Subject: Direct drive rotary motor, 110 mm frame

We build marking and inspection machines. The geared tables we use now have backlash, and it shows in our marks. We need a housed direct drive rotary motor with endless travel, whose load bolts straight to its turning face. We would take 1,000 a year at about 1,200 euros each.

The axis stands upright. We need 1.9 N m continuous, 5.8 N m peak and 1,700 rpm. The face must carry 700 N together with 20 N m of tilt, indexing at a mean 30 rpm for 15,000 hours. Full speed is used only with balanced parts up to 8 kg. Runout of the face may be 15 µm, axial and radial. Feedback needs at least 2,500 periods a turn. The mass limit is 3 kg without cables.

The body is 110 mm in diameter and 75 mm from base to load face, to match the stations beside it. Only the cable side may stand out, to 70 mm from the axis, not counting the leads themselves. Our load plates have six M4 screws on a 40 mm circle and two 4 mm pins on 35 mm, midway between screws. Some machines hold the table by its top face, with eight M5 and two 4 mm pins on 96 mm. Others hold it from below, with four M5 on 101 mm round a 25 mm spigot, 1.5 mm high. The plate is always metal. An 8 mm air line passes through the middle.

Our drive has a 325 V DC bus and gives 3 A continuous, 9 A peak. It reads 5 V sine-cosine signals with an index, three commutation signals and a normally closed overheat contact. Leads are 3 m, ending in an M12 S-coded plug and a 15-pin D-sub. The drive handles stopping; the table may coast.

Rooms are dry; IP40 is enough. Exposed metal must be earthed.

We know you as a motor builder with winding, stamping, machining and grinding, and with suppliers for castings, forgings, mouldings, sheet metal, gears, bearings, electronics and coatings.

**Design reasoning**

**What the load and the drive ask for**

700 N with 20 N m of tilt is a 70 kg load standing 28.5 mm off centre. The indexing life is 30 × 60 × 15,000 = 27 million turns. The drive sets the winding: 1.9 N m from less than 3 A, and 5.8 N m from 9 A.

Heat decides more than strength. The body's side is only π × 0.11 × 0.07 = 0.024 m². At 10 W/m²K, 36 W of winding loss would need a rise of about 150 K through air alone. The heat has to go into the customer's metal plate, so the winding needs a short metal path to it.

**Winding outside, magnets inside**

An outer rotor would have a larger gap radius, but its winding would sit round the central passage, and the heat would leave through a narrow post. I put the magnets inside and the stator against the housing wall.

The stack is Ø92 outside, Ø58 inside and 21.7 mm long. The rotor is Ø57 over its band, so the gap is 0.5 mm. The gap's 2πr²L is about 1.1 × 10⁻⁴ m³, so 1.9 N m is a shear of about 17 kPa, which a conduction-cooled iron-core motor can hold.

There are 18 tooth coils of 44 turns and 16 poles. A phase has 264 turns of about 69 mm, or 18 m of 0.56 mm wire and 1.28 Ω. At 2.6 A the loss is 3 × 2.6² × 1.28 = 26 W cold, and about 36 W warm.

I estimate 0.74 N m/A at small current with the magnets at 70 °C, and up to 0.79 N m/A cold. At 1,700 rpm the cold value makes about 115 V peak between lines, well under the 325 V bus. Near the peak the teeth saturate, and this costs torque.

**A housing that cools, grips and earths the stator**

The housing has about 250 cm³ of metal: 0.7 kg in aluminium, 2 kg in steel. Steel would break the 3 kg limit, so it is 6061, turned from tube and milled. Its bare bore is shrunk onto the stack with 0.09 mm. This centres the sheets, earths them and carries their heat.

Warming the housing by 100 K opens the bore by about 0.22 mm for assembly. At 100 °C in service the aluminium gives back about 0.085 mm of the grip. Little is left there, and nothing if the H6 bore is at its upper limit, 0.022 mm wider. The potting shares the torque, but earth and heat need the grip, so a tighter fit must be worked out before release. A thermostat potted against a coil opens at that temperature.

Each table uses 62 sheets, so 62,000 a year pay for a progressive die; laser cutting them would not fit the price. Moulded PBT insulators cover the stack's ends, polyester film lines the slots, and moulded wedges close them. The lower insulator also carries the sensor board, with no metal path between board and core. Over the upper end turns the housing's lip is recessed by 0.7 mm, which leaves about 1.3 mm of resin between wire and metal.

**Bearings that stand both tilt and speed**

A crossed roller bearing 40 × 65 × 10 is the compact choice for tilt. At 1,700 rpm it runs at 52.5 × 1,700 = 89,000 mm·rpm, above the 60,000 to 75,000 I allow with grease. Two angular contact ball bearings 71808, 40 × 52 × 7, take the speed.

They stand back to back. The ball rows are 9 mm apart, but the 25° contact lines meet the axis 30.5 mm apart. The 20 N m therefore becomes about 660 N at each bearing. Under both loads I estimate a static equivalent load of 0.8 kN on the upper bearing, against a static rating of about 4.7 kN.

Seated directly in aluminium, a 52 mm ring would loosen by 0.03 mm over 50 K. The bearings sit in a C45 cartridge instead, whose flange is held to the housing's lip by eight M3 screws. A 2 mm web parts the outer rings, and a spacer ground to match it parts the inner rings.

**Keeping the face true**

The shaft's bearing seat, shoulder, flange face and recess are ground in one holding. So are the cartridge's seats, web, pilot and flange face. Both are gauged to the measured rings.

The load flange is stainless steel 303, as it stays bare. Its spigot is ground to the shaft's recess with 0.005 mm of play. Its six M4 screws stand on Ø50, turned 30° from the load holes on Ø40. In line, the 8 mm counterbores would cut into the threads.

**Feedback without a second set of bearings**

A complete encoder with its own bearings and coupling would take too much of the price and the height. I buy a bare glass disc and a reflective read head. The disc has 3,005 periods on a Ø76.5 track.

The disc is pushed true on the turning spindle to 0.003 mm, which is 16 arcseconds at the track, and is then bonded by its face. Its hub is ferritic stainless steel, which grows nearly as glass does. Three Hall latches under the magnets' ends give the commutation signals.

**Dust, air line and leads**

A fixed plastic tube carries the air line through the base. The turning bore above it is Ø10. The running gaps to the outside are 0.5 mm, which a 1 mm wire cannot enter, so no seal rubs.

The 3 m leads, drawn short here, arrive finished and tested. Their inner plugs pass through the ports, and split bushings then close round the jackets and snap in. An encoder bracket shaped as a cup keeps the wires off the disc. The earth core ends on a bare point in the housing.

**Building and servicing**

The wound stator goes into the warm housing from below and is potted. The spindle, still without magnets, goes in from above and is bolted down, and the flange follows. The magnet wheel then slides up the shaft's tail, which guides it before the magnets reach the stator's steel.

Sensor board, hub, disc, bracket and read head follow from below, the leads from the side, and the base closes the table. Six screws open it again to reach the encoder and plugs. Shaft, flange, bearings, spacer and cartridge are replaced as one matched set. The stator cannot be taken out.

**Check against the brief**

Earthing calls for a brush that the model below does not have yet, and this holds up its release.

- Continuous torque: to be tested; I estimate 2.2 N m at 3 A warm, on a metal plate.
- Peak torque: to be tested warm. With 60 sheets and N42SH magnets I estimate 5.9 N m cold, but only 5.7 N m with the magnets at 70 °C. The magnets are therefore N48SH, whose 6% more remanence makes up for the warmth. With 62 sheets, and magnets longer by as much, I estimate 5.9 × 62/60 = 6.1 N m at 70 °C.
- Speed: the voltage allows it; a full-speed run is to be tested.
- Load and indexing life: to be tested; I estimate 45 million turns against 27 million.
- 8 kg at full speed: to be tested; the estimate is over 20,000 h. Full load and tilt at 1,700 rpm would last only about 440 h by weight alone, but the off-centre 70 kg would first tear loose with 70 × 0.0285 × 178² = 63 kN. The manual must therefore set a limit of 60 rpm, which the customer's drive starts with and lifts only for balanced parts. The customer has yet to confirm this, and that their indexing never peaks above it. At 60 rpm the same load pulls with 70 × 0.0285 × 6.28² = 79 N, and the tilt from this pull counts towards the 20 N m.
- Runout: to be tested on every table.
- Backlash and endless travel: met, with no gear, stop or moving cable.
- Feedback: met, 3,005 periods against 2,500.
- Mass: about 2.6 kg estimated without cables, to be weighed.
- Size: met, Ø110 and 75 mm. The bushings end under 62 mm from the axis, where 70 mm is allowed, and the label stands 0.2 mm proud on the cable side.
- Mounting, load holes and drive connections: met. The face has six M4 on Ø40 and two 4 mm pin holes on Ø35, the top eight M5 and two 4 mm pin holes on Ø96, the underside four M5 on Ø101 round a Ø25 recess, 2 mm deep for the 1.5 mm spigot. The leads end in the M12 S-coded and 15-pin plugs.
- Air line: met, Ø10 passage for 8 mm.
- IP40: met by the 0.5 mm gaps, against a 1 mm wire.
- Earthing: missed as drawn, and to be tested once changed. The turning flange is earthed only through its bearings. An earthing brush must join the shaft to the housing, its place, drag and dust to be worked out. The bore tube is plastic, as an anodised, bonded metal one would have no sure path.
- Price: not costed; this must be done against the 1,200 euros before release. The stamped sheets and bare encoder disc serve it.

Two trade-offs remain: cogging of about 0.06 N m, also an estimate, of which the stronger magnets and longer stack bring about 0.01 N m, and bearing seats that must be ground set by set.

design.py (build123d, millimetres) builds the pieces and their assembly, and ends with product, the parts list, where each made piece names the folder of its shop programs. Its other words: bodies: what moves as one, the first standing still; joins: how the copies of a body hold; joints: a tree, each at 0 in the pose drawn; cables: drawn only; order: each copy with the way it comes from, and how far; show: about six seconds of the product at work; in_place: wound, tied or threaded where it sits; carries: the load of its use; yearly: how many are made in a year; spec: the ratings, loads, sizes and flows of such a product; drives: what moves each axis; tools: tool points with their payload. Part 1 of 2:

FILE: design.py
"""Direct drive rotary table: 110 mm frame, one endless axis, 1.9 N m rated and 5.8 N m peak.

Round pieces are drawn about the table's axis, at their heights over the base. The cables leave toward -y.
A turned outline is a list of corners: (diameter, height) or (diameter, height, chamfer).
"""

from functools import cache
from math import atan2, cos, degrees, dist, radians, sin, tan

from build123d import *


BODY_D = 110
HEIGHT = 75
TABLE_ANGLE = 8
PITCH = {2: 0.4, 2.5: 0.45, 3: 0.5, 4: 0.7, 5: 0.8}  # ISO metric coarse
CLEARANCE = {2: 2.4, 2.5: 2.9, 3: 3.4, 4: 4.5, 5: 5.5}
FINE_PITCH = 1  # bearing nut
GROUND_FIT, SMALL_FIT, LARGE_FIT = 0.02, 0.04, 0.08  # come off a ground pilot, a close turned one and a loose turned one
PAIRED_FIT = 0.005  # comes off a pilot that is ground to its ground recess
BOND = 0.1  # on the diameter of a bonded seat
EDGE = 0.3  # broken edges, and the mouths of the customer's holes
LEAD_IN = 0.5
PIN_D, PIN_L = 3, 8  # clocking pins
PIN_PRESS, PIN_PLAY = 0.02, 0.1  # the hole that holds a pin is reamed under, the one that it clocks is drilled over

# Housing
TOP_Z = 70
TOP_CHAMFER = 1
TOP_CIRCLE, TOP_HOLES, TOP_THREAD, TOP_DEPTH = 96, 8, 5, 10
TOP_PIN_D, TOP_PIN_DEPTH, TOP_PIN_ANGLE = 4, 8, 22.5
TOP_MARK, TOP_MARK_ANGLE = (37, 44.7, 8.5), 180  # index mark: radius of its tip, radius and width of its base
MARK_DEPTH, MARK_CORNER = 0.2, 0.5  # engraved
BASE_Z = 4  # joint to the base plate
ROOM_D = 93  # room for encoder and wiring
END_TURN_D = 89  # room for the upper end turns and their insulator
LIP_Z = 49  # underside of the lip that carries the bearing cartridge
ROOF_D, ROOF_Z = 70, 49.7  # outside this diameter the lip is recessed, for the upper end turns
OPENING_D = 70.4  # under the flange
KEYWAY_ANGLE, KEYWAY_R = 75, 45.5  # clocks the stator by the lug of its lead insulator
FOOT_CIRCLE = 101  # all holes in the underside
MOUNT_HOLES, MOUNT_ANGLE, MOUNT_THREAD, MOUNT_DEPTH = 4, 45, 5, 10
BASE_SCREWS, BASE_THREAD, BASE_DEPTH, BASE_PIN_ANGLE = 6, 3, 7.5, 30
PIN_DEPTH = 5
ARM_ANGLES, ARM_CIRCLE, POCKET_W = (90, 216, 345), 100, 7  # pockets for the encoder bracket
POCKET_THREAD, POCKET_DEPTH = 3, 7.5
EARTH_AT, EARTH_Z, EARTH_POCKET_L = (42.4, -26.5), 8.8, 10  # earth point, masked from the anodising

# Cable ports: x, then the distance of the spot face from the axis, and its diameter
PORT_Z = 16
FEEDBACK_PORT = (-16.5, 50, 12.5)
SPARE_PORT = (-4.5, 53, 10.5)
MOTOR_PORT = (10.5, 52.5, 17)
SPARE_THREAD, SPARE_PITCH, SPARE_THREAD_L, PORT_END = 8, 1, 5, 40  # M8 x 1 to EN 60423, runs out inside
FEEDBACK_CABLE_D, MOTOR_CABLE_D = 5.5, 7

# The glands are split strain relief bushings. They close round a finished lead after its inner plugs have gone through the port.
GLAND_H, FEEDBACK_HEAD, MOTOR_HEAD = 6.5, (12, 11), (16, 14.5)  # heads: diameter, across the flats
FEEDBACK_HOLE, MOTOR_HOLE = (10, 9, 2), (12.7, 11.4, 2.4)  # the bushings' panel holes: diameter, across the flats, wall
HOLE_CORNER, GLAND_PLAY, GLAND_TAIL, BARB = 2.6, 0.1, 6, 0.5
WELL_SIDE, WELL_CORNER, WELL_END, WELL_TOP = 1.2, 3.2, 36, 23.2  # wells behind the ports thin the wall and let the plugs turn down
GLAND_PORTS = ((FEEDBACK_PORT, FEEDBACK_HOLE), (MOTOR_PORT, MOTOR_HOLE))

# Rating label, blank
LABEL_W, LABEL_H, LABEL_Z, LABEL_T, LABEL_CORNER = 60, 30, 31.5, 0.2, 1.5

# Base plate and bore tube
FLOOR_Z, FLOOR_D, SPIGOT_Z = 3, 89, 5.3
RECESS_D, RECESS_Z = 25, 2  # H7, locates the table on its machine
COUNTERSINK_D = 6.9  # for ISO 10642 M3; left bare, so that the screws earth the plate
TUBE_D, TUBE_TOP, COLLAR_D, COLLAR_Z = 12, 13, 32, 4.2

# Output flange
FLANGE_D, RIM_Z, RIM_TOP = 72, 70.5, 74.5
PAD_D = 60
DISH_D, DISH_DEPTH = 25, 0.3
BORE_D = 10
BOLT_CIRCLE, BOLTS, BOLT_ANGLE, BOLT_THREAD = 50, 6, 30, 4
COUNTERBORE_D, BOLT_SEAT_Z = 8, 71
LOAD_CIRCLE, LOAD_HOLES, LOAD_THREAD = 40, 6, 4
DOWEL_CIRCLE, DOWEL_D, DOWEL_ANGLE, CLOCK_ANGLE = 35, 4, 90, 30
FLANGE_MARK, FLANGE_MARK_ANGLE = (35.9, 30.5, 6.8), 270
BOSS_D = 62
PILOT_D, PILOT_Z = 20, 65.5

# Two angular contact ball bearings 71808, back to back in a steel cartridge
BEARING_D, BEARING_OD, BEARING_B, BEARING_TOP = 40, 52, 7, 61.5
BEARING_PITCH, BEARING_BALL, RING_GAP, BEARING_LIP_D = 46, 3, 1.8, 48.9
RING_PRESS, RING_PLAY = 0.001, 0.002  # the seats are ground to their measured rings: the shaft 0 to 0.002 tight, the cartridge 0 to 0.004 free
INNER_SEAT_D, OUTER_SEAT_D = BEARING_D + RING_PRESS, BEARING_OD + RING_PLAY
SPACER_D, SPACER_L = 44, 2  # ground to the measured width of its cartridge's ground web, within 0.002, which gives the pair its preload
UPPER_Z = BEARING_TOP - BEARING_B
LOWER_TOP = UPPER_Z - SPACER_L
LOWER_Z = LOWER_TOP - BEARING_B
SEAT_D, CARTRIDGE_WEB_D, CARTRIDGE_RELIEF_D = 57, 48.5, 52.5  # the seat in the housing is H7
CARTRIDGE_PILOT_D, SPACER_BORE = SEAT_D - GROUND_FIT, BEARING_D + LARGE_FIT
CARTRIDGE_D, CARTRIDGE_Z, CARTRIDGE_TOP = 70, 58.5, 64.5  # its flange
CARTRIDGE_CIRCLE, CARTRIDGE_SCREWS, CARTRIDGE_THREAD, CARTRIDGE_DEPTH = 64, 8, 3, 6.75  # 1.3 N m each; they clamp only steel, so warmth takes nothing off them

# Shaft and bearing nut
HEAD_D, HEAD_Z, HEAD_TOP = 57, 62, 68
SHOULDER_D, UNDERCUT_D, UNDERCUT_W = 43.4, 39.4, 1.5
NUT_THREAD, NUT_RELIEF_D, RELIEF = 39, 37.4, 2  # M39 x 1 and the width of its relief
TAKE_UP = 1  # the lower inner ring stands so far past its seat, and the two rings may be 0.5 narrow
NUT_RELIEF_Z = LOWER_Z + TAKE_UP - RELIEF
STEP_Z = 38.5  # the yoke is bolted to this step
TAIL_D, TAIL_Z = 24, 15  # takes the yoke 0.3 mm before its magnets reach the stator's steel, and guides it home
NUT_D, NUT_Z = 44.5, 39
NOTCHES, NOTCH_D, NOTCH_CIRCLE, NOTCH_H = 4, 4, 46, 3  # for a four-peg socket
RUNNING_GAP = 0.5

# Rotor
POLES, MAGNET_T, MAGNET_L, MAGNET_Z, MAGNET_ARC = 16, 3, 24.7, 19.5, 19
YOKE_D, YOKE_BORE, YOKE_RIM_D, YOKE_TOP, WEB_Z = 50.5, 42.5, 52.5, 45, 28.5
YOKE_CUP_D = 45  # room for the bearing nut
YOKE_CIRCLE, YOKE_SCREWS, YOKE_THREAD, YOKE_DEPTH, YOKE_PIN_ANGLE = 30.5, 6, 3, 7, 30
BAND_T = 0.2

# Stator: 18 tooth coils of 44 turns in star, 0.74 N m/A with warm magnets
# From 340 degrees on they go in threes, the middle one reversed: U, V, W, U, V, W.
SLOTS, STATOR_D, STATOR_BORE = 18, 92, 58
SHRINK = 0.09  # the housing's bare H6 bore grips and earths every sheet, and is still tight when the thermostat opens
SHEETS, SHEET_T, STACK_Z = 62, 0.35, 22
STACK_L = SHEETS * SHEET_T
STACK_TOP = STACK_Z + STACK_L
HALF_SLOT = 180 / SLOTS
TOOTH_W, MOUTH_W, SLOT_CORNER, TIP_CORNER = 5.2, 2.4, 0.8, 0.5
TIP_R, WEDGE_R, SLOT_R = 30, 30.8, 41.7  # along the slot: end of the mouth, root of the tips, bottom
KEY_NOTCH_D, KEY_NOTCH_R, KEY_NOTCH_ANGLE = 3, 46.5, 40  # clocks the sheets on the stacking fixture
PEGS, PEG_R, PEG_HOLE, PEG_L = 2, 43.3, 2, 1.5  # locate the insulators on the stack; their holes lie behind the teeth's roots, where the flux parts
COIL_R, COIL_BUILD = (31.3, 40.7), (1.55, 2.6)  # up to four layers of 0.56 wire; a lane of 2.2 or more stays free for the needle
POTTING_Z = 16
POTTING_RELIEF = (42.5, 265, 56)  # behind the ports: radius, middle and width in degrees
LINK_R, LINK_Z = (31.5, 33.7), (16.8, 18.9)
LEAD_OUT, LEAD_OUT_ANGLES = (4.5, 3, 3), (20, 60, 100)  # on a coil of U, V and W
SLEEVE_D, SLEEVE_R, SLEEVE_Z = 2.4, 43.8, 14.5  # the leads leave outside the disc's guard
THERMOSTAT, THERMOSTAT_ANGLE = (4.5, 13, 2.4), 140
THERMOSTAT_LEG_R, THERMOSTAT_LEGS, THERMOSTAT_LEG_D, THERMOSTAT_HOLE = 42.5, (-2.5, 2.5), 0.7, 1

# Insulation of the winding: a liner and a wedge in each slot, a moulded insulator on each end of the stack
MOULD_PLAY = 0.1  # a side
INSULATOR_T, INSULATOR_BORE, CROWN = 1.5, 58.4, 0.5  # the wire runs over a round crown on each tooth
COIL_RISE = INSULATOR_T + CROWN
CHEEK_T, CHEEK_H, RIB_T, RIB_L = 1.2, 3, 1, 2.8  # cheeks keep the end turns, ribs cradle the lead-outs and the thermostat
LINER_T, LINER_LAP = 0.25, 1.5  # it laps under the tooth tips
LINER_Z, LINER_L = STACK_Z - INSULATOR_T, STACK_L + 2 * INSULATOR_T
WEDGE_BACK, WEDGE_BLADE = 31.25, 0.9
POST_D, POST_DRAFT, POST_R, POST_ANGLES = 4.4, 1, 43.5, (124, 174, 205)  # carry the Hall board beside and between its sockets
POST_HOLE, POST_DEPTH = 1.7, 5

# Hall board
BOARD_T, BOARD_R, BOARD_ANGLES, BOARD_HOLE = 1, (24, 45.9), (118, 209.5), 2.4
BOARD_Z = POTTING_Z - BOARD_T
HALL_R, HALL_ANGLES = 26.6, (135, 165, 195)  # 240 electrical degrees apart; each switches where a line-to-line back-EMF passes zero
SOCKET_R, SOCKET_W, SOCKET_H, MATED_H = 42.65, 2.9, 4.25, 6.3  # JST SH, 1 mm pitch
PLUG_GRIP = 0.05  # the plugs' friction lock
FEEDBACK_POLES, FEEDBACK_ANGLE = 14, 189.5
HEAD_POLES, HEAD_SOCKET_ANGLE = 8, 161

# Encoder: 3005 lines of 80 um
TRACK_D = 76.5
DISC_D, DISC_BORE, DISC_T, DISC_Z = 80, 32, 1, 13
DISC_FLOAT = 0.2  # a side, free of glue: the disc is pushed true on the running spindle, to 0.003, and then bonded by its face
DISC_SEAT_D = DISC_BORE - 2 * DISC_FLOAT
HUB_Z, HUB_D, HUB_RIM_TOP, HUB_COLLAR_D, HUB_TOP = 12, 42, 15.5, 29, 18
HUB_CIRCLE, HUB_SCREWS, HUB_THREAD, HUB_DEPTH = 18.5, 3, 2.5, 5.75
HUB_PIN_D, HUB_PIN_L, HUB_PIN_DEPTH, HUB_PIN_ANGLE = 2.5, 6, 3.5, 60
BRACKET_Z, BRACKET_T, BRACKET_BORE = 9, 3, 36
BRACKET_TOP = BRACKET_Z + BRACKET_T
GUARD_BORE, GUARD_D, GUARD_TOP = 81.6, 83.6, 15.5  # a wall between the disc's rim and the wires
BRACKET_BAY_D = 81  # under the Hall board the wall gives way to the sockets
BRACKET_PILOT_D, BRACKET_PILOT_TOP = ROOM_D - SMALL_FIT, 14  # a land on each arm centres it in the housing
ARM_W, BRACKET_CORNER = 6.4, 2.1
READER, READER_ANGLE = (10, 12, 7.5), 125  # radial, across, high
READER_FOOT, READER_FOOT_R, READER_THREAD = (5, 23, 1.8), 29.5, 2
READER_SCREWS, READER_PINS, READER_PIN_D, READER_PIN_L = (-5, 5), (-9, 9), 2.5, 6
SHIM_T, WINDOW_PLAY = 0.2, 1  # the shim is picked to the measured gap

# Wiring under the bracket
WIRE_Z = 5.8
CORE_D, PAIR_D, BEND = 1.6, 0.9, 3.1  # bends in diameters
POWER_AT, POWER_PITCH, POWER_W, POWER_H = (23, -6), 3, 9.4, 4.4  # mouth of the phase socket
POWER_SOCKET_L, POWER_PLUG_L, POWER_LUG = 12, 9, (8.5, 6)
PHASE_CLIP_AT, FEEDBACK_CLIP_AT = (23, 13), (-24, -17)
LEAD_LOOP = (36.5, 23.5)  # the lead of U goes round the clip's screw
CLIP_W, CLIP_SLOT, CLIP_LUG, LUG_T, LUG_THREAD = 5, 8.6, 8.5, 2, 3
RING_T, RING_BARREL, RING_L, WASHER_T = 0.75, 3.3, 15, 0.8  # earth lug and its washer
PLUG_Y = -100
FEEDBACK_PLUG_AT, MOTOR_PLUG_AT = (-20, PLUG_Y, 7.5), (13, PLUG_Y, 8)

ON_FLOOR = (Align.CENTER, Align.CENTER, Align.MIN)
HANGING = (Align.CENTER, Align.CENTER, Align.MAX)
FROM_BACK = (Align.MIN, Align.CENTER, Align.MAX)

HOUSING_OUTSIDE = [(BODY_D, TOP_Z, TOP_CHAMFER), (BODY_D, BASE_Z, EDGE)]
HOUSING_STATOR_SIDE = [(ROOM_D, BASE_Z, LEAD_IN), (ROOM_D, POTTING_Z - 1.5), (STATOR_D, POTTING_Z - 0.5), (STATOR_D, STACK_TOP),
                       (END_TURN_D, STACK_TOP, EDGE), (END_TURN_D, ROOF_Z), (ROOF_D, ROOF_Z), (ROOF_D, LIP_Z)]
HOUSING_SEAT = [(SEAT_D, LIP_Z, EDGE), (SEAT_D, CARTRIDGE_Z, LEAD_IN), (OPENING_D, CARTRIDGE_Z), (OPENING_D, TOP_Z, 0.2)]

BASE_UNDERSIDE = [(RECESS_D, 0, EDGE), (BODY_D, 0, LEAD_IN)]
BASE_OUTSIDE = [(BODY_D, BASE_Z, EDGE), (ROOM_D - LARGE_FIT, BASE_Z), (ROOM_D - LARGE_FIT, SPIGOT_Z, EDGE)]
BASE_INSIDE = [(FLOOR_D, SPIGOT_Z, EDGE), (FLOOR_D, FLOOR_Z), (RECESS_D, FLOOR_Z, EDGE)]

TUBE_SPIGOT = [(RECESS_D - BOND, RECESS_Z, EDGE), (RECESS_D - BOND, FLOOR_Z), (COLLAR_D, FLOOR_Z, 0.2)]
TUBE_OUTSIDE = [(COLLAR_D, COLLAR_Z, 0.2), (TUBE_D, COLLAR_Z), (TUBE_D, TUBE_TOP, EDGE)]
TUBE_BORE = [(BORE_D, TUBE_TOP), (BORE_D, RECESS_Z, EDGE)]

FLANGE_UNDERSIDE = [(PILOT_D - PAIRED_FIT, PILOT_Z, LEAD_IN), (PILOT_D - PAIRED_FIT, HEAD_TOP), (BOSS_D, HEAD_TOP, EDGE), (BOSS_D, RIM_Z), (FLANGE_D, RIM_Z, EDGE)]
FLANGE_FACE = [(FLANGE_D, RIM_TOP, 0.2), (PAD_D, RIM_TOP), (PAD_D, HEIGHT)]
FLANGE_DISH = [(DISH_D, HEIGHT), (DISH_D, HEIGHT - DISH_DEPTH), (BORE_D, HEIGHT - DISH_DEPTH, 0.2)]

SHAFT_TAIL = [(TAIL_D - SMALL_FIT, TAIL_Z, LEAD_IN), (TAIL_D - SMALL_FIT, STEP_Z), (NUT_THREAD, STEP_Z, 0.7)]
SHAFT_RELIEF = [(NUT_THREAD, NUT_RELIEF_Z), (NUT_RELIEF_D, NUT_RELIEF_Z), (NUT_RELIEF_D, NUT_RELIEF_Z + RELIEF)]
SHAFT_SEAT = [(INNER_SEAT_D, NUT_RELIEF_Z + RELIEF, EDGE)]
SHAFT_UNDERCUT = [(INNER_SEAT_D, BEARING_TOP - UNDERCUT_W), (UNDERCUT_D, BEARING_TOP - UNDERCUT_W), (UNDERCUT_D, BEARING_TOP)]
SHAFT_HEAD = [(SHOULDER_D, BEARING_TOP), (SHOULDER_D + 0.6, HEAD_Z), (HEAD_D, HEAD_Z, EDGE), (HEAD_D, HEAD_TOP, EDGE)]
SHAFT_RECESS = [(PILOT_D, HEAD_TOP, LEAD_IN), (PILOT_D, PILOT_Z - 0.3), (BORE_D, PILOT_Z - 0.3, EDGE)]

CARTRIDGE_OUTSIDE = [(CARTRIDGE_PILOT_D, LOWER_Z, LEAD_IN), (CARTRIDGE_PILOT_D, CARTRIDGE_Z), (CARTRIDGE_D, CARTRIDGE_Z, LEAD_IN), (CARTRIDGE_D, CARTRIDGE_TOP, EDGE)]
CARTRIDGE_LABYRINTH = [(HEAD_D + 2 * RUNNING_GAP, CARTRIDGE_TOP, 0.2), (HEAD_D + 2 * RUNNING_GAP, BEARING_TOP)]
CARTRIDGE_UPPER = [(OUTER_SEAT_D, BEARING_TOP, LEAD_IN), (OUTER_SEAT_D, UPPER_Z + UNDERCUT_W), (CARTRIDGE_RELIEF_D, UPPER_Z + UNDERCUT_W), (CARTRIDGE_RELIEF_D, UPPER_Z)]
CARTRIDGE_WEB = [(CARTRIDGE_WEB_D, UPPER_Z, 0.2), (CARTRIDGE_WEB_D, LOWER_TOP, 0.2)]
CARTRIDGE_LOWER = [(CARTRIDGE_RELIEF_D, LOWER_TOP), (CARTRIDGE_RELIEF_D, LOWER_TOP - UNDERCUT_W), (OUTER_SEAT_D, LOWER_TOP - UNDERCUT_W), (OUTER_SEAT_D, LOWER_Z, LEAD_IN)]

NUT_OUTSIDE = [(NUT_D, NUT_Z, LEAD_IN), (NUT_D, LOWER_Z, EDGE)]
NUT_INSIDE = [(NUT_THREAD, LOWER_Z, 0.1), (NUT_THREAD, NUT_Z, 0.1)]

YOKE_OUTSIDE = [(YOKE_D, MAGNET_Z, EDGE), (YOKE_D, MAGNET_Z + MAGNET_L), (YOKE_RIM_D, MAGNET_Z + MAGNET_L), (YOKE_RIM_D, YOKE_TOP, 0.2)]
YOKE_SHAFT_SIDE = [(YOKE_CUP_D, YOKE_TOP, EDGE), (YOKE_CUP_D, STEP_Z), (TAIL_D, STEP_Z, LEAD_IN)]
YOKE_SCREW_SIDE = [(TAIL_D, WEB_Z, EDGE), (YOKE_BORE, WEB_Z), (YOKE_BORE, MAGNET_Z, EDGE)]

HUB_DISC_SIDE = [(DISC_SEAT_D, HUB_Z, EDGE), (DISC_SEAT_D, DISC_Z + DISC_T), (HUB_D, DISC_Z + DISC_T)]
HUB_COLLAR = [(HUB_D, HUB_RIM_TOP, 0.2), (HUB_COLLAR_D, HUB_RIM_TOP), (HUB_COLLAR_D, HUB_TOP, EDGE)]
HUB_RECESS = [(TAIL_D, HUB_TOP, EDGE), (TAIL_D, TAIL_Z), (BORE_D, TAIL_Z, EDGE)]
HUB_LABYRINTH = [(BORE_D, TUBE_TOP + RUNNING_GAP), (TUBE_D + 2 * RUNNING_GAP, TUBE_TOP + RUNNING_GAP), (TUBE_D + 2 * RUNNING_GAP, HUB_Z, 0.2)]

BRACKET_BLANK_D = ARM_CIRCLE + POCKET_W
BRACKET_UNDERSIDE = [(BRACKET_BORE, BRACKET_Z, EDGE), (BRACKET_BLANK_D, BRACKET_Z)]
BRACKET_OUTSIDE = [(BRACKET_BLANK_D, BRACKET_TOP), (BRACKET_PILOT_D, BRACKET_TOP), (BRACKET_PILOT_D, BRACKET_PILOT_TOP, LEAD_IN),
                   (GUARD_D, BRACKET_PILOT_TOP), (GUARD_D, GUARD_TOP, 0.2)]
BRACKET_CUP = [(GUARD_BORE, GUARD_TOP, EDGE), (GUARD_BORE, BRACKET_TOP), (BRACKET_BORE, BRACKET_TOP, EDGE)]


def polar(radius, angle, across=0):
    """The point at a radius and an angle, and so far across that ray."""
    a = radians(angle)
    return radius * cos(a) - across * sin(a), radius * sin(a) + across * cos(a)


def chamfered(corners):
    """The points (radius, height) of a closed turned outline, with its chamfers cut."""
    points = [(d / 2, z) for d, z, *_ in corners]
    outline = []
    for k, (here, corner) in enumerate(zip(points, corners)):
        if len(corner) == 2:
            outline.append(here)
            continue
        for other in (points[k - 1], points[(k + 1) % len(points)]):
            outline.append(tuple(a + (b - a) * corner[2] / dist(here, other) for a, b in zip(here, other)))
    return outline


def half_section(corners):
    with BuildSketch(Plane.XZ) as section:
        with BuildLine():
            Polyline(chamfered(corners), close=True)
        make_face()
    return section.sketch


def ring_section(inside, outside, low, high):
    return half_section([(inside, low), (outside, low), (outside, high), (inside, high)])


def from_below(z):
    return Location((0, 0, z), (180, 0, 0))


def tapped_hole(d, depth):
    """A blind thread, drilled three pitches deeper."""
    CounterBoreHole((d - PITCH[d]) / 2, d / 2, depth, depth + 3 * PITCH[d])


def mouth(d):
    """The chamfer on a hole of that diameter."""
    Cone(d / 2, d / 2 + EDGE, EDGE, align=HANGING, mode=Mode.SUBTRACT)


def two_flats(d, flats, corner=HOLE_CORNER):
    with BuildSketch() as outline:
        Circle(d / 2)
        Rectangle(flats, 2 * d, mode=Mode.INTERSECT)
        fillet(outline.vertices(), corner)
    return outline.sketch


def mark_corners(mark, angle):
    tip, base, width = mark
    return [polar(tip, angle), polar(base, angle, width / 2), polar(base, angle, -width / 2)]


def index_mark(mark, angle, z):
    with BuildSketch(Plane.XY.offset(z - MARK_DEPTH)) as triangle:
        with BuildLine():
            FilletPolyline(mark_corners(mark, angle), radius=MARK_CORNER, close=True)
        make_face()
    return triangle.sketch


def port_place(port):
    """On a port's spot face, z pointing out of the housing."""
    return Location((port[0], -port[1], PORT_Z), (90, 0, 0))


def keyway_outline(play=0):
    with BuildSketch() as outline:
        SlotCenterPoint(polar(KEYWAY_R - 1, KEYWAY_ANGLE), polar(KEYWAY_R, KEYWAY_ANGLE), POCKET_W - 2 * play)
        Circle(SLOT_R + 1, mode=Mode.SUBTRACT)
    return outline.sketch


def make_housing():
    with BuildPart() as housing:
        revolve(half_section(HOUSING_OUTSIDE + HOUSING_STATOR_SIDE + HOUSING_SEAT), Axis.Z)
        with Locations((0, 0, TOP_Z)):  # top mounting face
            with PolarLocations(TOP_CIRCLE / 2, TOP_HOLES):
                tapped_hole(TOP_THREAD, TOP_DEPTH)
                mouth(TOP_THREAD)
            with PolarLocations(TOP_CIRCLE / 2, 2, TOP_PIN_ANGLE):
                Hole(TOP_PIN_D / 2, TOP_PIN_DEPTH)
                mouth(TOP_PIN_D)
        extrude(index_mark(TOP_MARK, TOP_MARK_ANGLE, TOP_Z), MARK_DEPTH, dir=(0, 0, 1), mode=Mode.SUBTRACT)
        with Locations((0, 0, CARTRIDGE_Z)), PolarLocations(CARTRIDGE_CIRCLE / 2, CARTRIDGE_SCREWS):
            tapped_hole(CARTRIDGE_THREAD, CARTRIDGE_DEPTH)
        with PolarLocations(FOOT_CIRCLE / 2, MOUNT_HOLES, MOUNT_ANGLE), Locations(from_below(BASE_Z)):
            tapped_hole(MOUNT_THREAD, MOUNT_DEPTH)
        with PolarLocations(FOOT_CIRCLE / 2, BASE_SCREWS), Locations(from_below(BASE_Z)):
            tapped_hole(BASE_THREAD, BASE_DEPTH)
        with Locations((*polar(FOOT_CIRCLE / 2, BASE_PIN_ANGLE), BASE_Z)):
            Hole((PIN_D - PIN_PRESS) / 2, PIN_DEPTH)
        with BuildSketch(Plane.XY.offset(BASE_Z)):  # pockets for the bracket's arms
            for angle in ARM_ANGLES:
                SlotCenterPoint(polar(ROOM_D / 2, angle), polar(ARM_CIRCLE / 2, angle), POCKET_W)
        extrude(amount=BRACKET_TOP - BASE_Z, mode=Mode.SUBTRACT)
        with BuildSketch(Plane.XY.offset(BASE_Z)):  # pocket for the earth lug
            SlotCenterPoint((EARTH_AT[0] - EARTH_POCKET_L / 2, EARTH_AT[1]), EARTH_AT, POCKET_W)
        extrude(amount=EARTH_Z - BASE_Z, mode=Mode.SUBTRACT)
        with Locations(*[Pos(*polar(ARM_CIRCLE / 2, angle)) * from_below(BRACKET_TOP) for angle in ARM_ANGLES], Pos(*EARTH_AT) * from_below(EARTH_Z)):
            tapped_hole(POCKET_THREAD, POCKET_DEPTH)
        with BuildSketch(Plane.XY.offset(BASE_Z)):  # the stator's keyway, and the wells behind the ports
            add(keyway_outline())
            for (x, face, _), (_, flats, wall) in GLAND_PORTS:
                with Locations((x, wall - face)):
                    RectangleRounded(flats + 2 * WELL_SIDE, face - wall - WELL_END, WELL_CORNER, align=(Align.CENTER, Align.MIN))
        extrude(amount=WELL_TOP - BASE_Z, mode=Mode.SUBTRACT)
        for port, (d, flats, _) in GLAND_PORTS:
            with Locations(port_place(port)):
                Cylinder(port[2] / 2, GLAND_H, align=ON_FLOOR, mode=Mode.SUBTRACT)
            extrude(port_place(port) * two_flats(d, flats), GLAND_TAIL, dir=(0, 1, 0), mode=Mode.SUBTRACT)
        with Locations(port_place(SPARE_PORT)):
            CounterBoreHole(SPARE_THREAD / 2, SPARE_PORT[2] / 2, 0, SPARE_PORT[1] - PORT_END)
    return housing.part


def make_base_plate():
    with BuildPart() as plate:
        revolve(half_section(BASE_UNDERSIDE + BASE_OUTSIDE + BASE_INSIDE), Axis.Z)
        with PolarLocations(FOOT_CIRCLE / 2, MOUNT_HOLES, MOUNT_ANGLE):
            Hole(CLEARANCE[MOUNT_THREAD] / 2)
        with PolarLocations(FOOT_CIRCLE / 2, BASE_SCREWS), Locations(from_below(0)):
            CounterSinkHole(CLEARANCE[BASE_THREAD] / 2, COUNTERSINK_D / 2, counter_sink_angle=90)
        with Locations(polar(FOOT_CIRCLE / 2, BASE_PIN_ANGLE)):
            Hole((PIN_D + PIN_PLAY) / 2)
    return plate.part


def make_bore_tube():
    """Keeps the user's air line, and dust, away from the encoder."""
    with BuildPart() as tube:
        revolve(half_section(TUBE_SPIGOT + TUBE_OUTSIDE + TUBE_BORE), Axis.Z)
    return tube.part


def make_output_flange():
    with BuildPart() as flange:
        revolve(half_section(FLANGE_UNDERSIDE + FLANGE_FACE + FLANGE_DISH + [(BORE_D, PILOT_Z)]), Axis.Z)
        with Locations((0, 0, HEIGHT)):
            with PolarLocations(BOLT_CIRCLE / 2, BOLTS, BOLT_ANGLE):
                CounterBoreHole(CLEARANCE[BOLT_THREAD] / 2, COUNTERBORE_D / 2, HEIGHT - BOLT_SEAT_Z)
            with PolarLocations(LOAD_CIRCLE / 2, LOAD_HOLES):  # the load's screws
                Hole(LOAD_THREAD / 2)
                mouth(LOAD_THREAD)
            with PolarLocations(DOWEL_CIRCLE / 2, 2, DOWEL_ANGLE):  # the load's pins, H7
                Hole(DOWEL_D / 2)
                mouth(DOWEL_D)
            with Locations(polar(DOWEL_CIRCLE / 2, CLOCK_ANGLE)):
                Hole((PIN_D + PIN_PLAY) / 2)
        extrude(index_mark(FLANGE_MARK, FLANGE_MARK_ANGLE, RIM_TOP), MARK_DEPTH, dir=(0, 0, 1), mode=Mode.SUBTRACT)
    return flange.part


def make_shaft():
    with BuildPart() as shaft:
        revolve(half_section(SHAFT_TAIL + SHAFT_RELIEF + SHAFT_SEAT + SHAFT_UNDERCUT + SHAFT_HEAD + SHAFT_RECESS + [(BORE_D, TAIL_Z)]), Axis.Z)
        with Locations((0, 0, HEAD_TOP)):
            with PolarLocations(BOLT_CIRCLE / 2, BOLTS, BOLT_ANGLE):
                Hole(BOLT_THREAD / 2, HEAD_TOP - BEARING_TOP)
            with Locations(polar(DOWEL_CIRCLE / 2, CLOCK_ANGLE)):
                Hole((PIN_D - PIN_PRESS) / 2, PIN_DEPTH)
        with PolarLocations(YOKE_CIRCLE / 2, YOKE_SCREWS), Locations(from_below(STEP_Z)):
            tapped_hole(YOKE_THREAD, YOKE_DEPTH)
        with Locations((*polar(YOKE_CIRCLE / 2, YOKE_PIN_ANGLE), STEP_Z)):
            Hole((PIN_D - PIN_PRESS) / 2, PIN_DEPTH)
        with PolarLocations(HUB_CIRCLE / 2, HUB_SCREWS), Locations(from_below(TAIL_Z)):
            tapped_hole(HUB_THREAD, HUB_DEPTH)
        with Locations((*polar(HUB_CIRCLE / 2, HUB_PIN_ANGLE), TAIL_Z)):
            Hole((HUB_PIN_D - PIN_PRESS) / 2, HUB_PIN_DEPTH)
    return shaft.part


def make_bearing_cartridge():
    """Steel, so that the preload stays as the aluminium housing warms; its flange is bolted to the housing's lip."""
    with BuildPart() as cartridge:
        revolve(half_section(CARTRIDGE_OUTSIDE + CARTRIDGE_LABYRINTH + CARTRIDGE_UPPER + CARTRIDGE_WEB + CARTRIDGE_LOWER), Axis.Z)
        with Locations((0, 0, CARTRIDGE_TOP)), PolarLocations(CARTRIDGE_CIRCLE / 2, CARTRIDGE_SCREWS):
            Hole(CLEARANCE[CARTRIDGE_THREAD] / 2)
    return cartridge.part


def make_preload_spacer():
    with BuildPart() as spacer:
        revolve(ring_section(SPACER_BORE, SPACER_D, LOWER_TOP, UPPER_Z), Axis.Z)
    return spacer.part


def make_bearing_nut():
    with BuildPart() as nut:
        revolve(half_section(NUT_OUTSIDE + NUT_INSIDE), Axis.Z)
        with Locations((0, 0, NUT_Z)), PolarLocations(NOTCH_CIRCLE / 2, NOTCHES):
            Hole(NOTCH_D / 2, NOTCH_H)
    return nut.part


def make_rotor_yoke():
    with BuildPart() as yoke:
        revolve(half_section(YOKE_OUTSIDE + YOKE_SHAFT_SIDE + YOKE_SCREW_SIDE), Axis.Z)
        with Locations((0, 0, STEP_Z)):
            with PolarLocations(YOKE_CIRCLE / 2, YOKE_SCREWS):
                Hole(CLEARANCE[YOKE_THREAD] / 2)
            with Locations(polar(YOKE_CIRCLE / 2, YOKE_PIN_ANGLE)):
                Hole((PIN_D + PIN_PLAY) / 2)
    return yoke.part


def make_magnet():
    """Bonded on unmagnetised; the finished rotor is magnetised with alternate poles."""
    with BuildPart() as magnet:
        revolve(ring_section(YOKE_D + BOND, YOKE_D + BOND + 2 * MAGNET_T, MAGNET_Z, MAGNET_Z + MAGNET_L), Axis.Z, MAGNET_ARC)
        chamfer(magnet.edges().filter_by(GeomType.CIRCLE), EDGE)
    return magnet.part


def make_magnet_band():
    over_magnets = YOKE_D + BOND + 2 * MAGNET_T
    with BuildPart() as band:
        revolve(ring_section(over_magnets, over_magnets + 2 * BAND_T, MAGNET_Z + 1.35, MAGNET_Z + MAGNET_L - 1.35), Axis.Z)
    return band.part


def make_bearing_outer_ring():
    """Its wide face, which takes the thrust, is on z = 0."""
    bore, middle = BEARING_PITCH + RING_GAP, BEARING_B / 2
    with BuildPart() as ring:
        revolve(half_section([(bore, 0), (BEARING_OD, 0, EDGE), (BEARING_OD, BEARING_B, EDGE), (BEARING_LIP_D, BEARING_B), (BEARING_LIP_D, middle), (bore, middle)]), Axis.Z)
        with Locations((0, 0, middle)):
            Torus(BEARING_PITCH / 2, BEARING_BALL * 0.52, mode=Mode.SUBTRACT)
    return ring.part


def make_bearing_inner_ring():
    land = BEARING_PITCH - RING_GAP
    with BuildPart() as ring:
        revolve(half_section([(BEARING_D, 0, EDGE), (land, 0), (land, BEARING_B), (BEARING_D, BEARING_B, EDGE)]), Axis.Z)
        with Locations((0, 0, BEARING_B / 2)):
            Torus(BEARING_PITCH / 2, BEARING_BALL / 2)
    return ring.part


def flank(x, inset=0):
    """Half the width of a slot that lies along +x, inset from the teeth."""
    return x * tan(radians(HALF_SLOT)) - (TOOTH_W / 2 + inset) / cos(radians(HALF_SLOT))


def mirrored(side):
    """The corners of one side of a slot, and those of the other before them."""
    return [(x, -y) for x, y in side] + side[::-1]


TIP_ROOT = (WEDGE_R, flank(WEDGE_R))
TIP_SLOPE = degrees(atan2(TIP_ROOT[1] - MOUTH_W / 2, WEDGE_R - TIP_R))


def under_tip(along, inset=0):
    """The point so far from the root of a tooth's tip toward the mouth, inset from the steel."""
    x, y = polar(along, TIP_SLOPE, inset)
    return TIP_ROOT[0] - x, TIP_ROOT[1] - y


def slot_corners():
    return mirrored([(STATOR_BORE / 2 - 1, MOUTH_W / 2), (TIP_R, MOUTH_W / 2), TIP_ROOT, (SLOT_R, flank(SLOT_R))])


def at_x(vertices, x):
    return vertices.filter_by_position(Axis.X, x - 0.01, x + 0.01)


@cache
def stator_slots():
    with BuildSketch() as slot:
        Polygon(*slot_corners(), align=None)
        fillet(at_x(slot.vertices(), SLOT_R), SLOT_CORNER)
        fillet(at_x(slot.vertices(), WEDGE_R), TIP_CORNER)
    with BuildSketch() as slots:
        with PolarLocations(0, SLOTS, HALF_SLOT):
            add(slot.sketch)
        Circle(STATOR_BORE / 2, mode=Mode.SUBTRACT)
    return slots.sketch


def make_lamination():
    with BuildPart() as sheet:
        with BuildSketch():
            Circle((STATOR_D + SHRINK) / 2)
            Circle(STATOR_BORE / 2, mode=Mode.SUBTRACT)
            add(stator_slots(), mode=Mode.SUBTRACT)
            with Locations(polar(KEY_NOTCH_R, KEY_NOTCH_ANGLE)):
                Circle(KEY_NOTCH_D / 2, mode=Mode.SUBTRACT)
            with PolarLocations(PEG_R, PEGS):
                Circle(PEG_HOLE / 2, mode=Mode.SUBTRACT)
        extrude(amount=SHEET_T)
    return sheet.part


def insulator(outside, bare_teeth=()):
    """Covers an end of the stack, which lies at z = 0. Each tooth has a crown between two cheeks; bare teeth have no outer cheek."""
    with BuildPart() as cap:
        with BuildSketch():
            Circle(outside / 2 - MOULD_PLAY)
            Circle(INSULATOR_BORE / 2, mode=Mode.SUBTRACT)
            add(stator_slots(), mode=Mode.SUBTRACT)
        extrude(amount=INSULATOR_T)
        with BuildSketch(Plane.YZ.offset(COIL_R[0]), mode=Mode.PRIVATE) as section:
            with Locations((0, COIL_RISE)):
                RectangleRounded(TOOTH_W, INSULATOR_T, CROWN, align=(Align.CENTER, Align.MAX))
        crown = extrude(section.sketch, COIL_R[1] - COIL_R[0], mode=Mode.PRIVATE)
        with PolarLocations(0, SLOTS):
            add(crown)
        with BuildSketch(Plane.XY.offset(INSULATOR_T)):  # cheeks
            with PolarLocations(COIL_R[0] - CHEEK_T / 2, SLOTS):
                Rectangle(CHEEK_T, TOOTH_W)
            with Locations(*[Rot(0, 0, -a) * Pos(COIL_R[1] + CHEEK_T / 2, 0) for a in range(0, 360, 360 // SLOTS) if a not in bare_teeth]):
                Rectangle(CHEEK_T, TOOTH_W)
        extrude(amount=CHEEK_H)
        with PolarLocations(PEG_R, PEGS):
            Cylinder(PEG_HOLE / 2 - MOULD_PLAY / 2, PEG_L, align=HANGING)
    return cap.part


@cache
def make_end_insulator():
    with BuildPart() as cap:
        add(insulator(END_TURN_D))
    return cap.part


@cache
def make_lead_insulator():
    """The lower one, drawn upside down. It clocks the stator in the housing, and places the lead-outs, the thermostat and the Hall board."""
    cradles = [*[(a, LEAD_OUT[1]) for a in LEAD_OUT_ANGLES], (THERMOSTAT_ANGLE, THERMOSTAT[1])]
    post_h, beside_posts = STACK_Z - POTTING_Z - INSULATOR_T, [round(a / (2 * HALF_SLOT)) * 2 * HALF_SLOT for a in POST_ANGLES]
    with BuildPart() as cap:
        add(insulator(STATOR_D, [*beside_posts, *[a for a, _ in cradles]]))
        extrude(mirror(keyway_outline(MOULD_PLAY), Plane.XZ, mode=Mode.PRIVATE), INSULATOR_T, dir=(0, 0, 1))  # lug
        with BuildSketch(Plane.XY.offset(INSULATOR_T)):  # cradles
            for angle, width in cradles:
                with Locations(Rot(0, 0, -angle) * Pos(POST_R, 0)), GridLocations(0, width + MOULD_PLAY + RIB_T, 1, 2):
                    Rectangle(RIB_L, RIB_T)
        extrude(amount=CHEEK_H)
        with Locations(*[Rot(0, 0, -a) * Pos(POST_R, 0, STACK_Z - POTTING_Z) for a in POST_ANGLES]):
            Cone(POST_D / 2, POST_D / 2 - post_h * tan(radians(POST_DRAFT)), post_h, align=HANGING)
            Hole(POST_HOLE / 2, POST_DEPTH)
    return cap.part


@cache
def make_slot_liner():
    with BuildPart() as liner:
        with BuildSketch(Plane.XY.offset(LINER_Z)):
            with BuildLine() as fold:
                Polyline(mirrored([under_tip(LINER_LAP), TIP_ROOT, (SLOT_R, flank(SLOT_R))]))
                fillet(at_x(fold.vertices(), SLOT_R), SLOT_CORNER)
                fillet(at_x(fold.vertices(), WEDGE_R), TIP_CORNER)
                offset(amount=LINER_T, side=Side.LEFT)
            make_face()
        extrude(amount=LINER_L, dir=(0, 0, 1))
    return liner.part


@cache
def make_slot_wedge():
    """Slid in after winding: its head shuts the slot's mouth, and its blade parts the two coils."""
    shoulder = under_tip(TIP_CORNER, LINER_T)
    with BuildPart() as wedge:
        with BuildSketch(Plane.XY.offset(LINER_Z)):
            Polygon(*mirrored([under_tip(LINER_LAP, LINER_T), shoulder, (WEDGE_BACK, shoulder[1]), (WEDGE_BACK, WEDGE_BLADE / 2), (SLOT_R - LINER_T, WEDGE_BLADE / 2)]), align=None)
        extrude(amount=LINER_L)
    return wedge.part


@cache
def make_coil():
    """44 turns round the tooth that lies along +x, over its liners and crowns; it thickens outward, as the slot does."""
    width, height = TOOTH_W + 2 * LINER_T, STACK_L + 2 * COIL_RISE
    middle = Plane(origin=(0, 0, STACK_Z + STACK_L / 2), x_dir=(0, 1, 0), z_dir=(1, 0, 0))
    with BuildPart() as coil:
        for x, build in zip(COIL_R, COIL_BUILD):
            with BuildSketch(middle.offset(x)):
                RectangleRounded(width + 2 * build, height + 2 * build, build + CROWN)
        loft(ruled=True)
        with BuildSketch(middle):
            RectangleRounded(width, height, CROWN)
        extrude(amount=SLOT_R, mode=Mode.SUBTRACT)
    return coil.part


@cache
def make_link_ring():
    """The sleeved wires from coil to coil and to the star point, laced into a ring."""
    with BuildPart() as ring:
        revolve(ring_section(2 * LINK_R[0], 2 * LINK_R[1], *LINK_Z), Axis.Z)
        with PolarLocations(0, SLOTS):  # it beds on the end turns
            add(make_coil(), mode=Mode.SUBTRACT)
    return ring.part


@cache
def make_lead_out():
    """The sleeved splice of a phase's start to its lead."""
    with BuildPart() as splice:
        with Locations((COIL_R[1], 0, LINER_Z)):
            Box(*LEAD_OUT, align=FROM_BACK)
        fillet(splice.edges().filter_by(Axis.Z).group_by(Axis.X)[-1], 0.8)
        with Locations((SLEEVE_R, 0, SLEEVE_Z)):
            Cylinder(SLEEVE_D / 2, LINER_Z - SLEEVE_Z, align=ON_FLOOR)
    return splice.part


@cache
def make_thermostat():
    with BuildPart() as thermostat:
        with Locations((COIL_R[1], 0, LINER_Z)):
            Box(*THERMOSTAT, align=FROM_BACK)
        with Locations(*[(THERMOSTAT_LEG_R, y, LINER_Z) for y in THERMOSTAT_LEGS]):
            Cylinder(THERMOSTAT_LEG_D / 2, LINER_Z - BOARD_Z + 0.7, align=HANGING)
    return thermostat.part


def slot_room():
    """What liners and wedges leave of the slots."""
    with BuildPart() as room:
        extrude(Pos(0, 0, LINER_Z) * stator_slots(), LINER_L, dir=(0, 0, 1))
        with PolarLocations(0, SLOTS, HALF_SLOT):
            add([make_slot_liner(), make_slot_wedge()], mode=Mode.SUBTRACT)
    return room.part


def make_potting():
    """Poured round a plug in the housing, which also dams the ports and the posts' holes; it fills what the winding leaves of the slots."""
    radius, middle, width = POTTING_RELIEF
    insulators = [Pos(0, 0, STACK_TOP) * make_end_insulator(), from_below(STACK_Z) * make_lead_insulator()]
    ends = [make_link_ring(), *[Rot(0, 0, a) * make_lead_out() for a in LEAD_OUT_ANGLES], Rot(0, 0, THERMOSTAT_ANGLE) * make_thermostat()]
    with BuildPart() as potting:
        revolve(ring_section(STATOR_BORE, STATOR_D, POTTING_Z, LINER_Z), Axis.Z)
        revolve(ring_section(2 * radius, BODY_D, 0, STACK_Z).rotate(Axis.Z, middle - width / 2), Axis.Z, width, mode=Mode.SUBTRACT)
        extrude(Pos(0, 0, POTTING_Z) * keyway_outline(), LINER_Z - POTTING_Z, dir=(0, 0, 1))
        revolve(ring_section(STATOR_BORE, END_TURN_D, LINER_Z + LINER_L, LIP_Z), Axis.Z)
        revolve(ring_section(ROOF_D, END_TURN_D, LIP_Z, ROOF_Z), Axis.Z)
        add(insulators, mode=Mode.SUBTRACT)
        with Locations(*[(*polar(POST_R, a), POTTING_Z) for a in POST_ANGLES]):
            Hole(POST_HOLE / 2, POST_DEPTH)
        add(slot_room())
        with PolarLocations(0, SLOTS):
            add(make_coil(), mode=Mode.SUBTRACT)
        add(ends, mode=Mode.SUBTRACT)
    return potting.part


def make_hall_board():
    first, last = BOARD_ANGLES
    with BuildPart() as board:
        revolve(ring_section(2 * BOARD_R[0], 2 * BOARD_R[1], 0, BOARD_T).rotate(Axis.Z, first), Axis.Z, last - first)
        with Locations(*[polar(POST_R, a) for a in POST_ANGLES]):
            Hole(BOARD_HOLE / 2)
        with Locations(*[polar(THERMOSTAT_LEG_R, THERMOSTAT_ANGLE, y) for y in THERMOSTAT_LEGS]):
            Hole(THERMOSTAT_HOLE / 2)
    return board.part


def signal_plug_outline(poles, grip=0):
    with BuildSketch() as outline:
        Rectangle(SOCKET_W - 1 + grip, poles + 0.8 + grip)
        with GridLocations(0, poles, 1, 2), Locations((SOCKET_W / 2 - 0.5, 0)):  # keys
            Rectangle(0.5, 0.5)
    return outline.sketch


def make_signal_socket(poles):
    """Hangs under the board, from z = 0."""
    with BuildPart() as socket:
        Box(SOCKET_W, poles + 2, SOCKET_H, align=HANGING)
        extrude(Pos(0, 0, -1) * signal_plug_outline(poles), -SOCKET_H, mode=Mode.SUBTRACT)
    return socket.part


def make_signal_plug(poles):
    with BuildPart() as plug:
        extrude(Pos(0, 0, -1) * signal_plug_outline(poles, PLUG_GRIP), 1 - MATED_H)
        with Locations((0, 0, -MATED_H)):  # grip
            Box(SOCKET_W - 0.1, poles + 2, 1.2, align=ON_FLOOR)
    return plug.part


def make_feedback_socket():
    return make_signal_socket(FEEDBACK_POLES)


def make_feedback_plug():
    return make_signal_plug(FEEDBACK_POLES)


def make_head_socket():
    return make_signal_socket(HEAD_POLES)


def make_head_plug():
    return make_signal_plug(HEAD_POLES)


def make_encoder_hub():
    """Ferritic stainless steel, which grows with warmth nearly as the glass does."""
    with BuildPart() as hub:
        revolve(half_section(HUB_DISC_SIDE + HUB_COLLAR + HUB_RECESS + HUB_LABYRINTH), Axis.Z)
        with Locations((0, 0, TAIL_Z)):
            with PolarLocations(HUB_CIRCLE / 2, HUB_SCREWS):
                Hole(CLEARANCE[HUB_THREAD] / 2)
            with Locations(polar(HUB_CIRCLE / 2, HUB_PIN_ANGLE)):
                Hole((HUB_PIN_D + PIN_PLAY) / 2)
    return hub.part


def make_grating_disc():
    with BuildPart() as disc:
        revolve(ring_section(DISC_BORE, DISC_D, DISC_Z, DISC_Z + DISC_T), Axis.Z)
        chamfer(disc.edges().filter_by(GeomType.CIRCLE), 0.2)
    return disc.part


READER_SCREWS_AT, READER_PINS_AT = ([polar(READER_FOOT_R, READER_ANGLE, y) for y in places] for places in (READER_SCREWS, READER_PINS))
LUG_SCREWS_AT = [(POWER_AT[0] + POWER_LUG[0], POWER_AT[1] + POWER_LUG[1]), *[(x + CLIP_LUG, y) for x, y in (PHASE_CLIP_AT, FEEDBACK_CLIP_AT)]]


def bracket_outline():
    bay = ARM_ANGLES[1] - READER_ANGLE
    with BuildSketch() as outline:
        Circle(GUARD_D / 2)
        Polygon((0, 0), *[polar(BODY_D, READER_ANGLE + bay * k / 2) for k in range(3)], align=None, mode=Mode.SUBTRACT)
        Circle(BRACKET_BAY_D / 2)
        for angle in ARM_ANGLES:
            SlotCenterPoint(polar(BRACKET_BAY_D / 2, angle), polar(ARM_CIRCLE / 2, angle), ARM_W)
        fillet(outline.vertices().filter_by(lambda v: any(dist((v.X, v.Y), polar(GUARD_D / 2, a)) < ARM_W for a in ARM_ANGLES)), BRACKET_CORNER)
        with Locations(Rot(0, 0, READER_ANGLE) * Pos((TRACK_D - READER[0]) / 2 - WINDOW_PLAY, 0)):  # window for the read head
            RectangleRounded(2 * READER[0], READER[1] + 2 * WINDOW_PLAY, BRACKET_CORNER, align=(Align.MIN, Align.CENTER), mode=Mode.SUBTRACT)
    return outline.sketch


def make_encoder_bracket():
    """A cup round the disc: it carries the read head, and all wiring runs outside it."""
    with BuildPart() as bracket:
        revolve(half_section(BRACKET_UNDERSIDE + BRACKET_OUTSIDE + BRACKET_CUP), Axis.Z)
        extrude(bracket_outline(), GUARD_TOP, dir=(0, 0, 1), mode=Mode.INTERSECT)
        with Locations(*[polar(ARM_CIRCLE / 2, angle) for angle in ARM_ANGLES]):
            Hole(CLEARANCE[POCKET_THREAD] / 2)
        with Locations(*READER_SCREWS_AT):
            Hole(READER_THREAD / 2)
        with Locations(*READER_PINS_AT):
            Hole((READER_PIN_D - PIN_PRESS) / 2)
        with Locations(*LUG_SCREWS_AT):
            Hole(LUG_THREAD / 2)
    return bracket.part


def reader_foot():
    """The face of the read head's foot, with the holes for its screws and, H7, for its pins."""
    with BuildSketch() as foot:
        with Locations((READER_FOOT_R, 0)):
            RectangleRounded(*READER_FOOT[:2], 1)
        with Locations(*[(READER_FOOT_R, y) for y in READER_SCREWS]):
            Circle(CLEARANCE[READER_THREAD] / 2, mode=Mode.SUBTRACT)
        with Locations(*[(READER_FOOT_R, y) for y in READER_PINS]):
            Circle((READER_PIN_D + GROUND_FIT) / 2, mode=Mode.SUBTRACT)
    return foot.sketch


def make_read_head():
    """Looks up at the track; drawn on +x."""
    with BuildPart() as head:
        with Locations((TRACK_D / 2, 0, BRACKET_TOP)):
            Box(*READER, align=HANGING)
        with BuildSketch(Plane.XY.offset(BRACKET_Z - SHIM_T)):
            add(reader_foot())
            with Locations((READER_FOOT_R + READER_FOOT[0] / 2, 0)):
                Rectangle(READER[0], READER[1], align=(Align.MIN, Align.CENTER))
        extrude(amount=-READER_FOOT[2])
        with Locations((TRACK_D / 2, 0, BRACKET_TOP)):  # window of the optics
            Box(3, 5, 0.3, align=HANGING, mode=Mode.SUBTRACT)
    return head.part

def make_shim():
    with BuildPart() as shim:
        extrude(Pos(0, 0, BRACKET_Z) * reader_foot(), SHIM_T, dir=(0, 0, -1))
    return shim.part


def make_washer(inside, outside, thickness):
    with BuildPart() as washer:
        revolve(ring_section(inside, outside, 0, thickness), Axis.Z)
    return washer.part


def power_nose():
    """The keyed section that phase plug and socket share."""
    with BuildSketch(Plane.XZ) as nose:
        Rectangle(POWER_W - 1.6, POWER_H - 1.6)
        chamfer(nose.vertices().group_by(Axis.Y)[0], 0.8)
    return nose.sketch


def make_phase_socket():
    """Its mouth is at the origin and faces -y."""
    with BuildPart() as socket:
        Box(POWER_W, POWER_SOCKET_L, POWER_H, align=(Align.CENTER, Align.MIN, Align.CENTER))
        with BuildSketch(Plane.XY.offset(BRACKET_Z - WIRE_Z)):  # fixing lug
            with Locations((POWER_LUG[0] / 2, POWER_LUG[1])):
                SlotCenterToCenter(POWER_LUG[0], 6.4)
            with Locations(POWER_LUG):
                Circle(CLEARANCE[LUG_THREAD] / 2, mode=Mode.SUBTRACT)
        extrude(amount=-LUG_T)
        extrude(power_nose(), POWER_SOCKET_L / 2, dir=(0, 1, 0), mode=Mode.SUBTRACT)
        with BuildSketch():  # barb for the plug's latch
            Polygon((-POWER_W / 2, 2), (-POWER_W / 2, 4), (-POWER_W / 2 - 0.6, 4), align=None)
        extrude(amount=1.2, both=True)
    return socket.part


def make_phase_plug():
    side = -POWER_W / 2
    with BuildPart() as plug:
        Box(POWER_W, POWER_PLUG_L, POWER_H, align=(Align.CENTER, Align.MAX, Align.CENTER))
        extrude(power_nose(), POWER_SOCKET_L / 2, dir=(0, 1, 0))
        with BuildSketch():  # latch
            Polygon((side, -7), (side, -5.5), (side - 0.7, -5.5), (side - 0.7, 4.05), (side - 0.1, 4.05), (side - 0.7, 5.5), (side - 1.5, 5.5), (side - 1.5, -7), align=None)
        extrude(amount=1.2, both=True)
    return plug.part


def make_cable_clip():
    top = BRACKET_Z - WIRE_Z
    with BuildPart() as clip:
        with BuildSketch(Plane.XZ):
            with Locations((0, top)):
                RectangleRounded(CLIP_SLOT + 2, top + 2, 1, align=(Align.CENTER, Align.MAX))
            RectangleRounded(CLIP_SLOT, 2, 0.5, mode=Mode.SUBTRACT)
        extrude(amount=CLIP_W / 2, both=True)
        with BuildSketch(Plane.XY.offset(top)):
            with Locations((CLIP_LUG / 2, 0)):
                SlotCenterToCenter(CLIP_LUG, CLIP_W)
            with Locations((CLIP_LUG, 0)):
                Circle(CLEARANCE[LUG_THREAD] / 2, mode=Mode.SUBTRACT)
        extrude(amount=-LUG_T)
    return clip.part


def make_earth_lug():
    """The wire leaves along +x."""
    with BuildPart() as lug:
        with BuildSketch():
            Circle(2.85)
            Rectangle(5.5, 2.8, align=(Align.MIN, Align.CENTER))
            Circle(1.6, mode=Mode.SUBTRACT)
        extrude(amount=RING_T)
        with BuildSketch(Plane.YZ.offset(5)):  # crimp barrel in its sleeve
            with Locations((0, RING_BARREL / 2)):
                Circle(RING_BARREL / 2 - 0.02)
                Circle(CORE_D / 2, mode=Mode.SUBTRACT)
        extrude(amount=RING_L - 5)
    return lug.part


def make_gland(head, hole, cord):
    d, flats, wall = hole
    with BuildPart() as gland:
        extrude(two_flats(*head), GLAND_H)
        fillet(gland.faces().sort_by(Axis.Z)[-1].edges(), 1)
        extrude(two_flats(d - 2 * GLAND_PLAY, flats - 2 * GLAND_PLAY, HOLE_CORNER - GLAND_PLAY), -GLAND_TAIL)
        with BuildPart() as barbs:  # snap behind the wall
            with Locations((0, 0, -wall)):
                Cone(d / 2 - 2 * GLAND_PLAY, d / 2 + BARB, GLAND_TAIL - wall, align=HANGING)
            Box(flats + 2 * (WELL_SIDE - WELL_CORNER), 2 * d, 2 * GLAND_TAIL, mode=Mode.INTERSECT)
        Hole(cord / 2)
        Box(2 * d, 2 * BARB, GLAND_TAIL, align=HANGING, mode=Mode.SUBTRACT)  # split between the halves
        Box(d, 0.3, GLAND_H, align=(Align.MAX, Align.CENTER, Align.MIN), mode=Mode.SUBTRACT)  # the other side of the head is their hinge
    return gland.part


def make_blanking_plug():
    with BuildPart() as plug:
        Cylinder(SPARE_PORT[2] / 2 - 0.25, 2.2, align=ON_FLOOR)
        fillet(plug.edges().sort_by(Axis.Z)[-1], 1.2)
        Cylinder(SPARE_THREAD / 2, SPARE_THREAD_L, align=HANGING)
        with BuildSketch(Plane.XY.offset(2.2)):
            RegularPolygon(1.5, 6, major_radius=False)
        extrude(amount=-2.5, mode=Mode.SUBTRACT)
    return plug.part


def make_feedback_connector():
    """D-sub, 15 pins in shell size E, with its hood; the cable enters at the origin."""
    with BuildPart() as connector:
        with BuildSketch() as hood:
            Polygon((-5.5, 0), (-5.5, -6), (-15.5, -20), (-15.5, -34), (15.5, -34), (15.5, -20), (5.5, -6), (5.5, 0), align=None)
            fillet(hood.vertices(), 1.5)
        extrude(amount=FEEDBACK_PLUG_AT[2], both=True)
        chamfer(connector.faces().filter_by(Axis.Z).edges(), 1)
        with BuildSketch(Plane.XZ.offset(34)) as shell:
            Trapezoid(18.6, 9.2, 80, rotation=180)
            fillet(shell.vertices(), 2.5)
            offset(amount=-0.6, mode=Mode.SUBTRACT)
            with GridLocations(25, 0, 2, 1):  # jack screws
                Circle(1.4)
        extrude(amount=6)
    return connector.part


def make_motor_connector():
    """M12, S-coded; the cable enters at the origin."""
    grip = 2 * MOTOR_PLUG_AT[2]
    with BuildPart() as connector:
        outline = [(0, 0), (9.5, 0), (11, 9), (grip, 13), (grip, 27, LEAD_IN), (12, 27), (12, 28), (grip, 28, LEAD_IN), (grip, 35, LEAD_IN),
                   (12, 35), (12, 42, LEAD_IN), (9, 42), (9, 34), (0, 34)]
        revolve(half_section(outline).rotate(Axis.X, 90), Axis.Y)
        with BuildSketch(Plane.XZ.offset(34)):  # three phases and earth
            with PolarLocations(2.9, 4):
                Circle(0.75)
        extrude(amount=6)
    return connector.part


def make_label():
    arc = degrees(LABEL_W / (BODY_D / 2))
    with BuildPart() as label:
        revolve(ring_section(BODY_D, BODY_D + 2 * LABEL_T, LABEL_Z, LABEL_Z + LABEL_H).rotate(Axis.Z, 270 - arc / 2), Axis.Z, arc)
        fillet(label.edges().sort_by(SortBy.LENGTH)[:4], LABEL_CORNER)
    return label.part


def make_socket_screw(d, length, head_d, head_h, key):
    with BuildPart() as screw:
        revolve(half_section([(0, -length), (d, -length, d / 8), (d, 0), (head_d, 0), (head_d, head_h, d / 10), (0, head_h)]), Axis.Z)
        with BuildSketch(Plane.XY.offset(head_h)):
            RegularPolygon(key / 2, 6, major_radius=False)
        extrude(amount=-0.55 * d, mode=Mode.SUBTRACT)
    return screw.part


def make_countersunk_screw(d, length, head_d, key):
    with BuildPart() as screw:
        revolve(half_section([(0, -length), (d, -length, d / 10), (d, (d - head_d) / 2), (head_d, 0), (0, 0)]), Axis.Z)
        with BuildSketch():
            RegularPolygon(key / 2, 6, major_radius=False)
        extrude(amount=-0.45 * d, mode=Mode.SUBTRACT)
    return screw.part


def make_tapping_screw(d, length, head_d, head_h):
    with BuildPart() as screw:
        revolve(half_section([(0, -length), (d / 5, -length), (d, 0.8 * d - length), (d, 0), (head_d, 0), (head_d, head_h, d / 3), (0, head_h)]), Axis.Z)
        with BuildSketch(Plane.XY.offset(head_h)):  # cross recess
            Rectangle(d, d / 4)
            Rectangle(d / 4, d)
        extrude(amount=-d / 2, mode=Mode.SUBTRACT)
    return screw.part


def make_pin(d, length):
    with BuildPart() as pin:
        Cylinder(d / 2, length, align=ON_FLOOR)
        chamfer(pin.edges().filter_by(GeomType.CIRCLE), d / 10)
    return pin.part


def cable(d, finish, corners):
    """A fixed cable along straight runs, with a bend at each corner."""
    points = [Vector(p) for p in corners]
    ways = [(b - a).normalized() for a, b in zip(points, points[1:])]
    through = [(points[0], ways[0])]
    for corner, before, after in zip(points[1:], ways, ways[1:]):
        reach = BEND * d * tan(radians(before.get_angle(after)) / 2)
        through += [(corner - before * reach, before), (corner + after * reach, after)]
    through.append((points[-1], ways[-1]))
    return {"d": d, "finish": finish, "through": [["stator", list(p), list(way)] for p, way in through]}
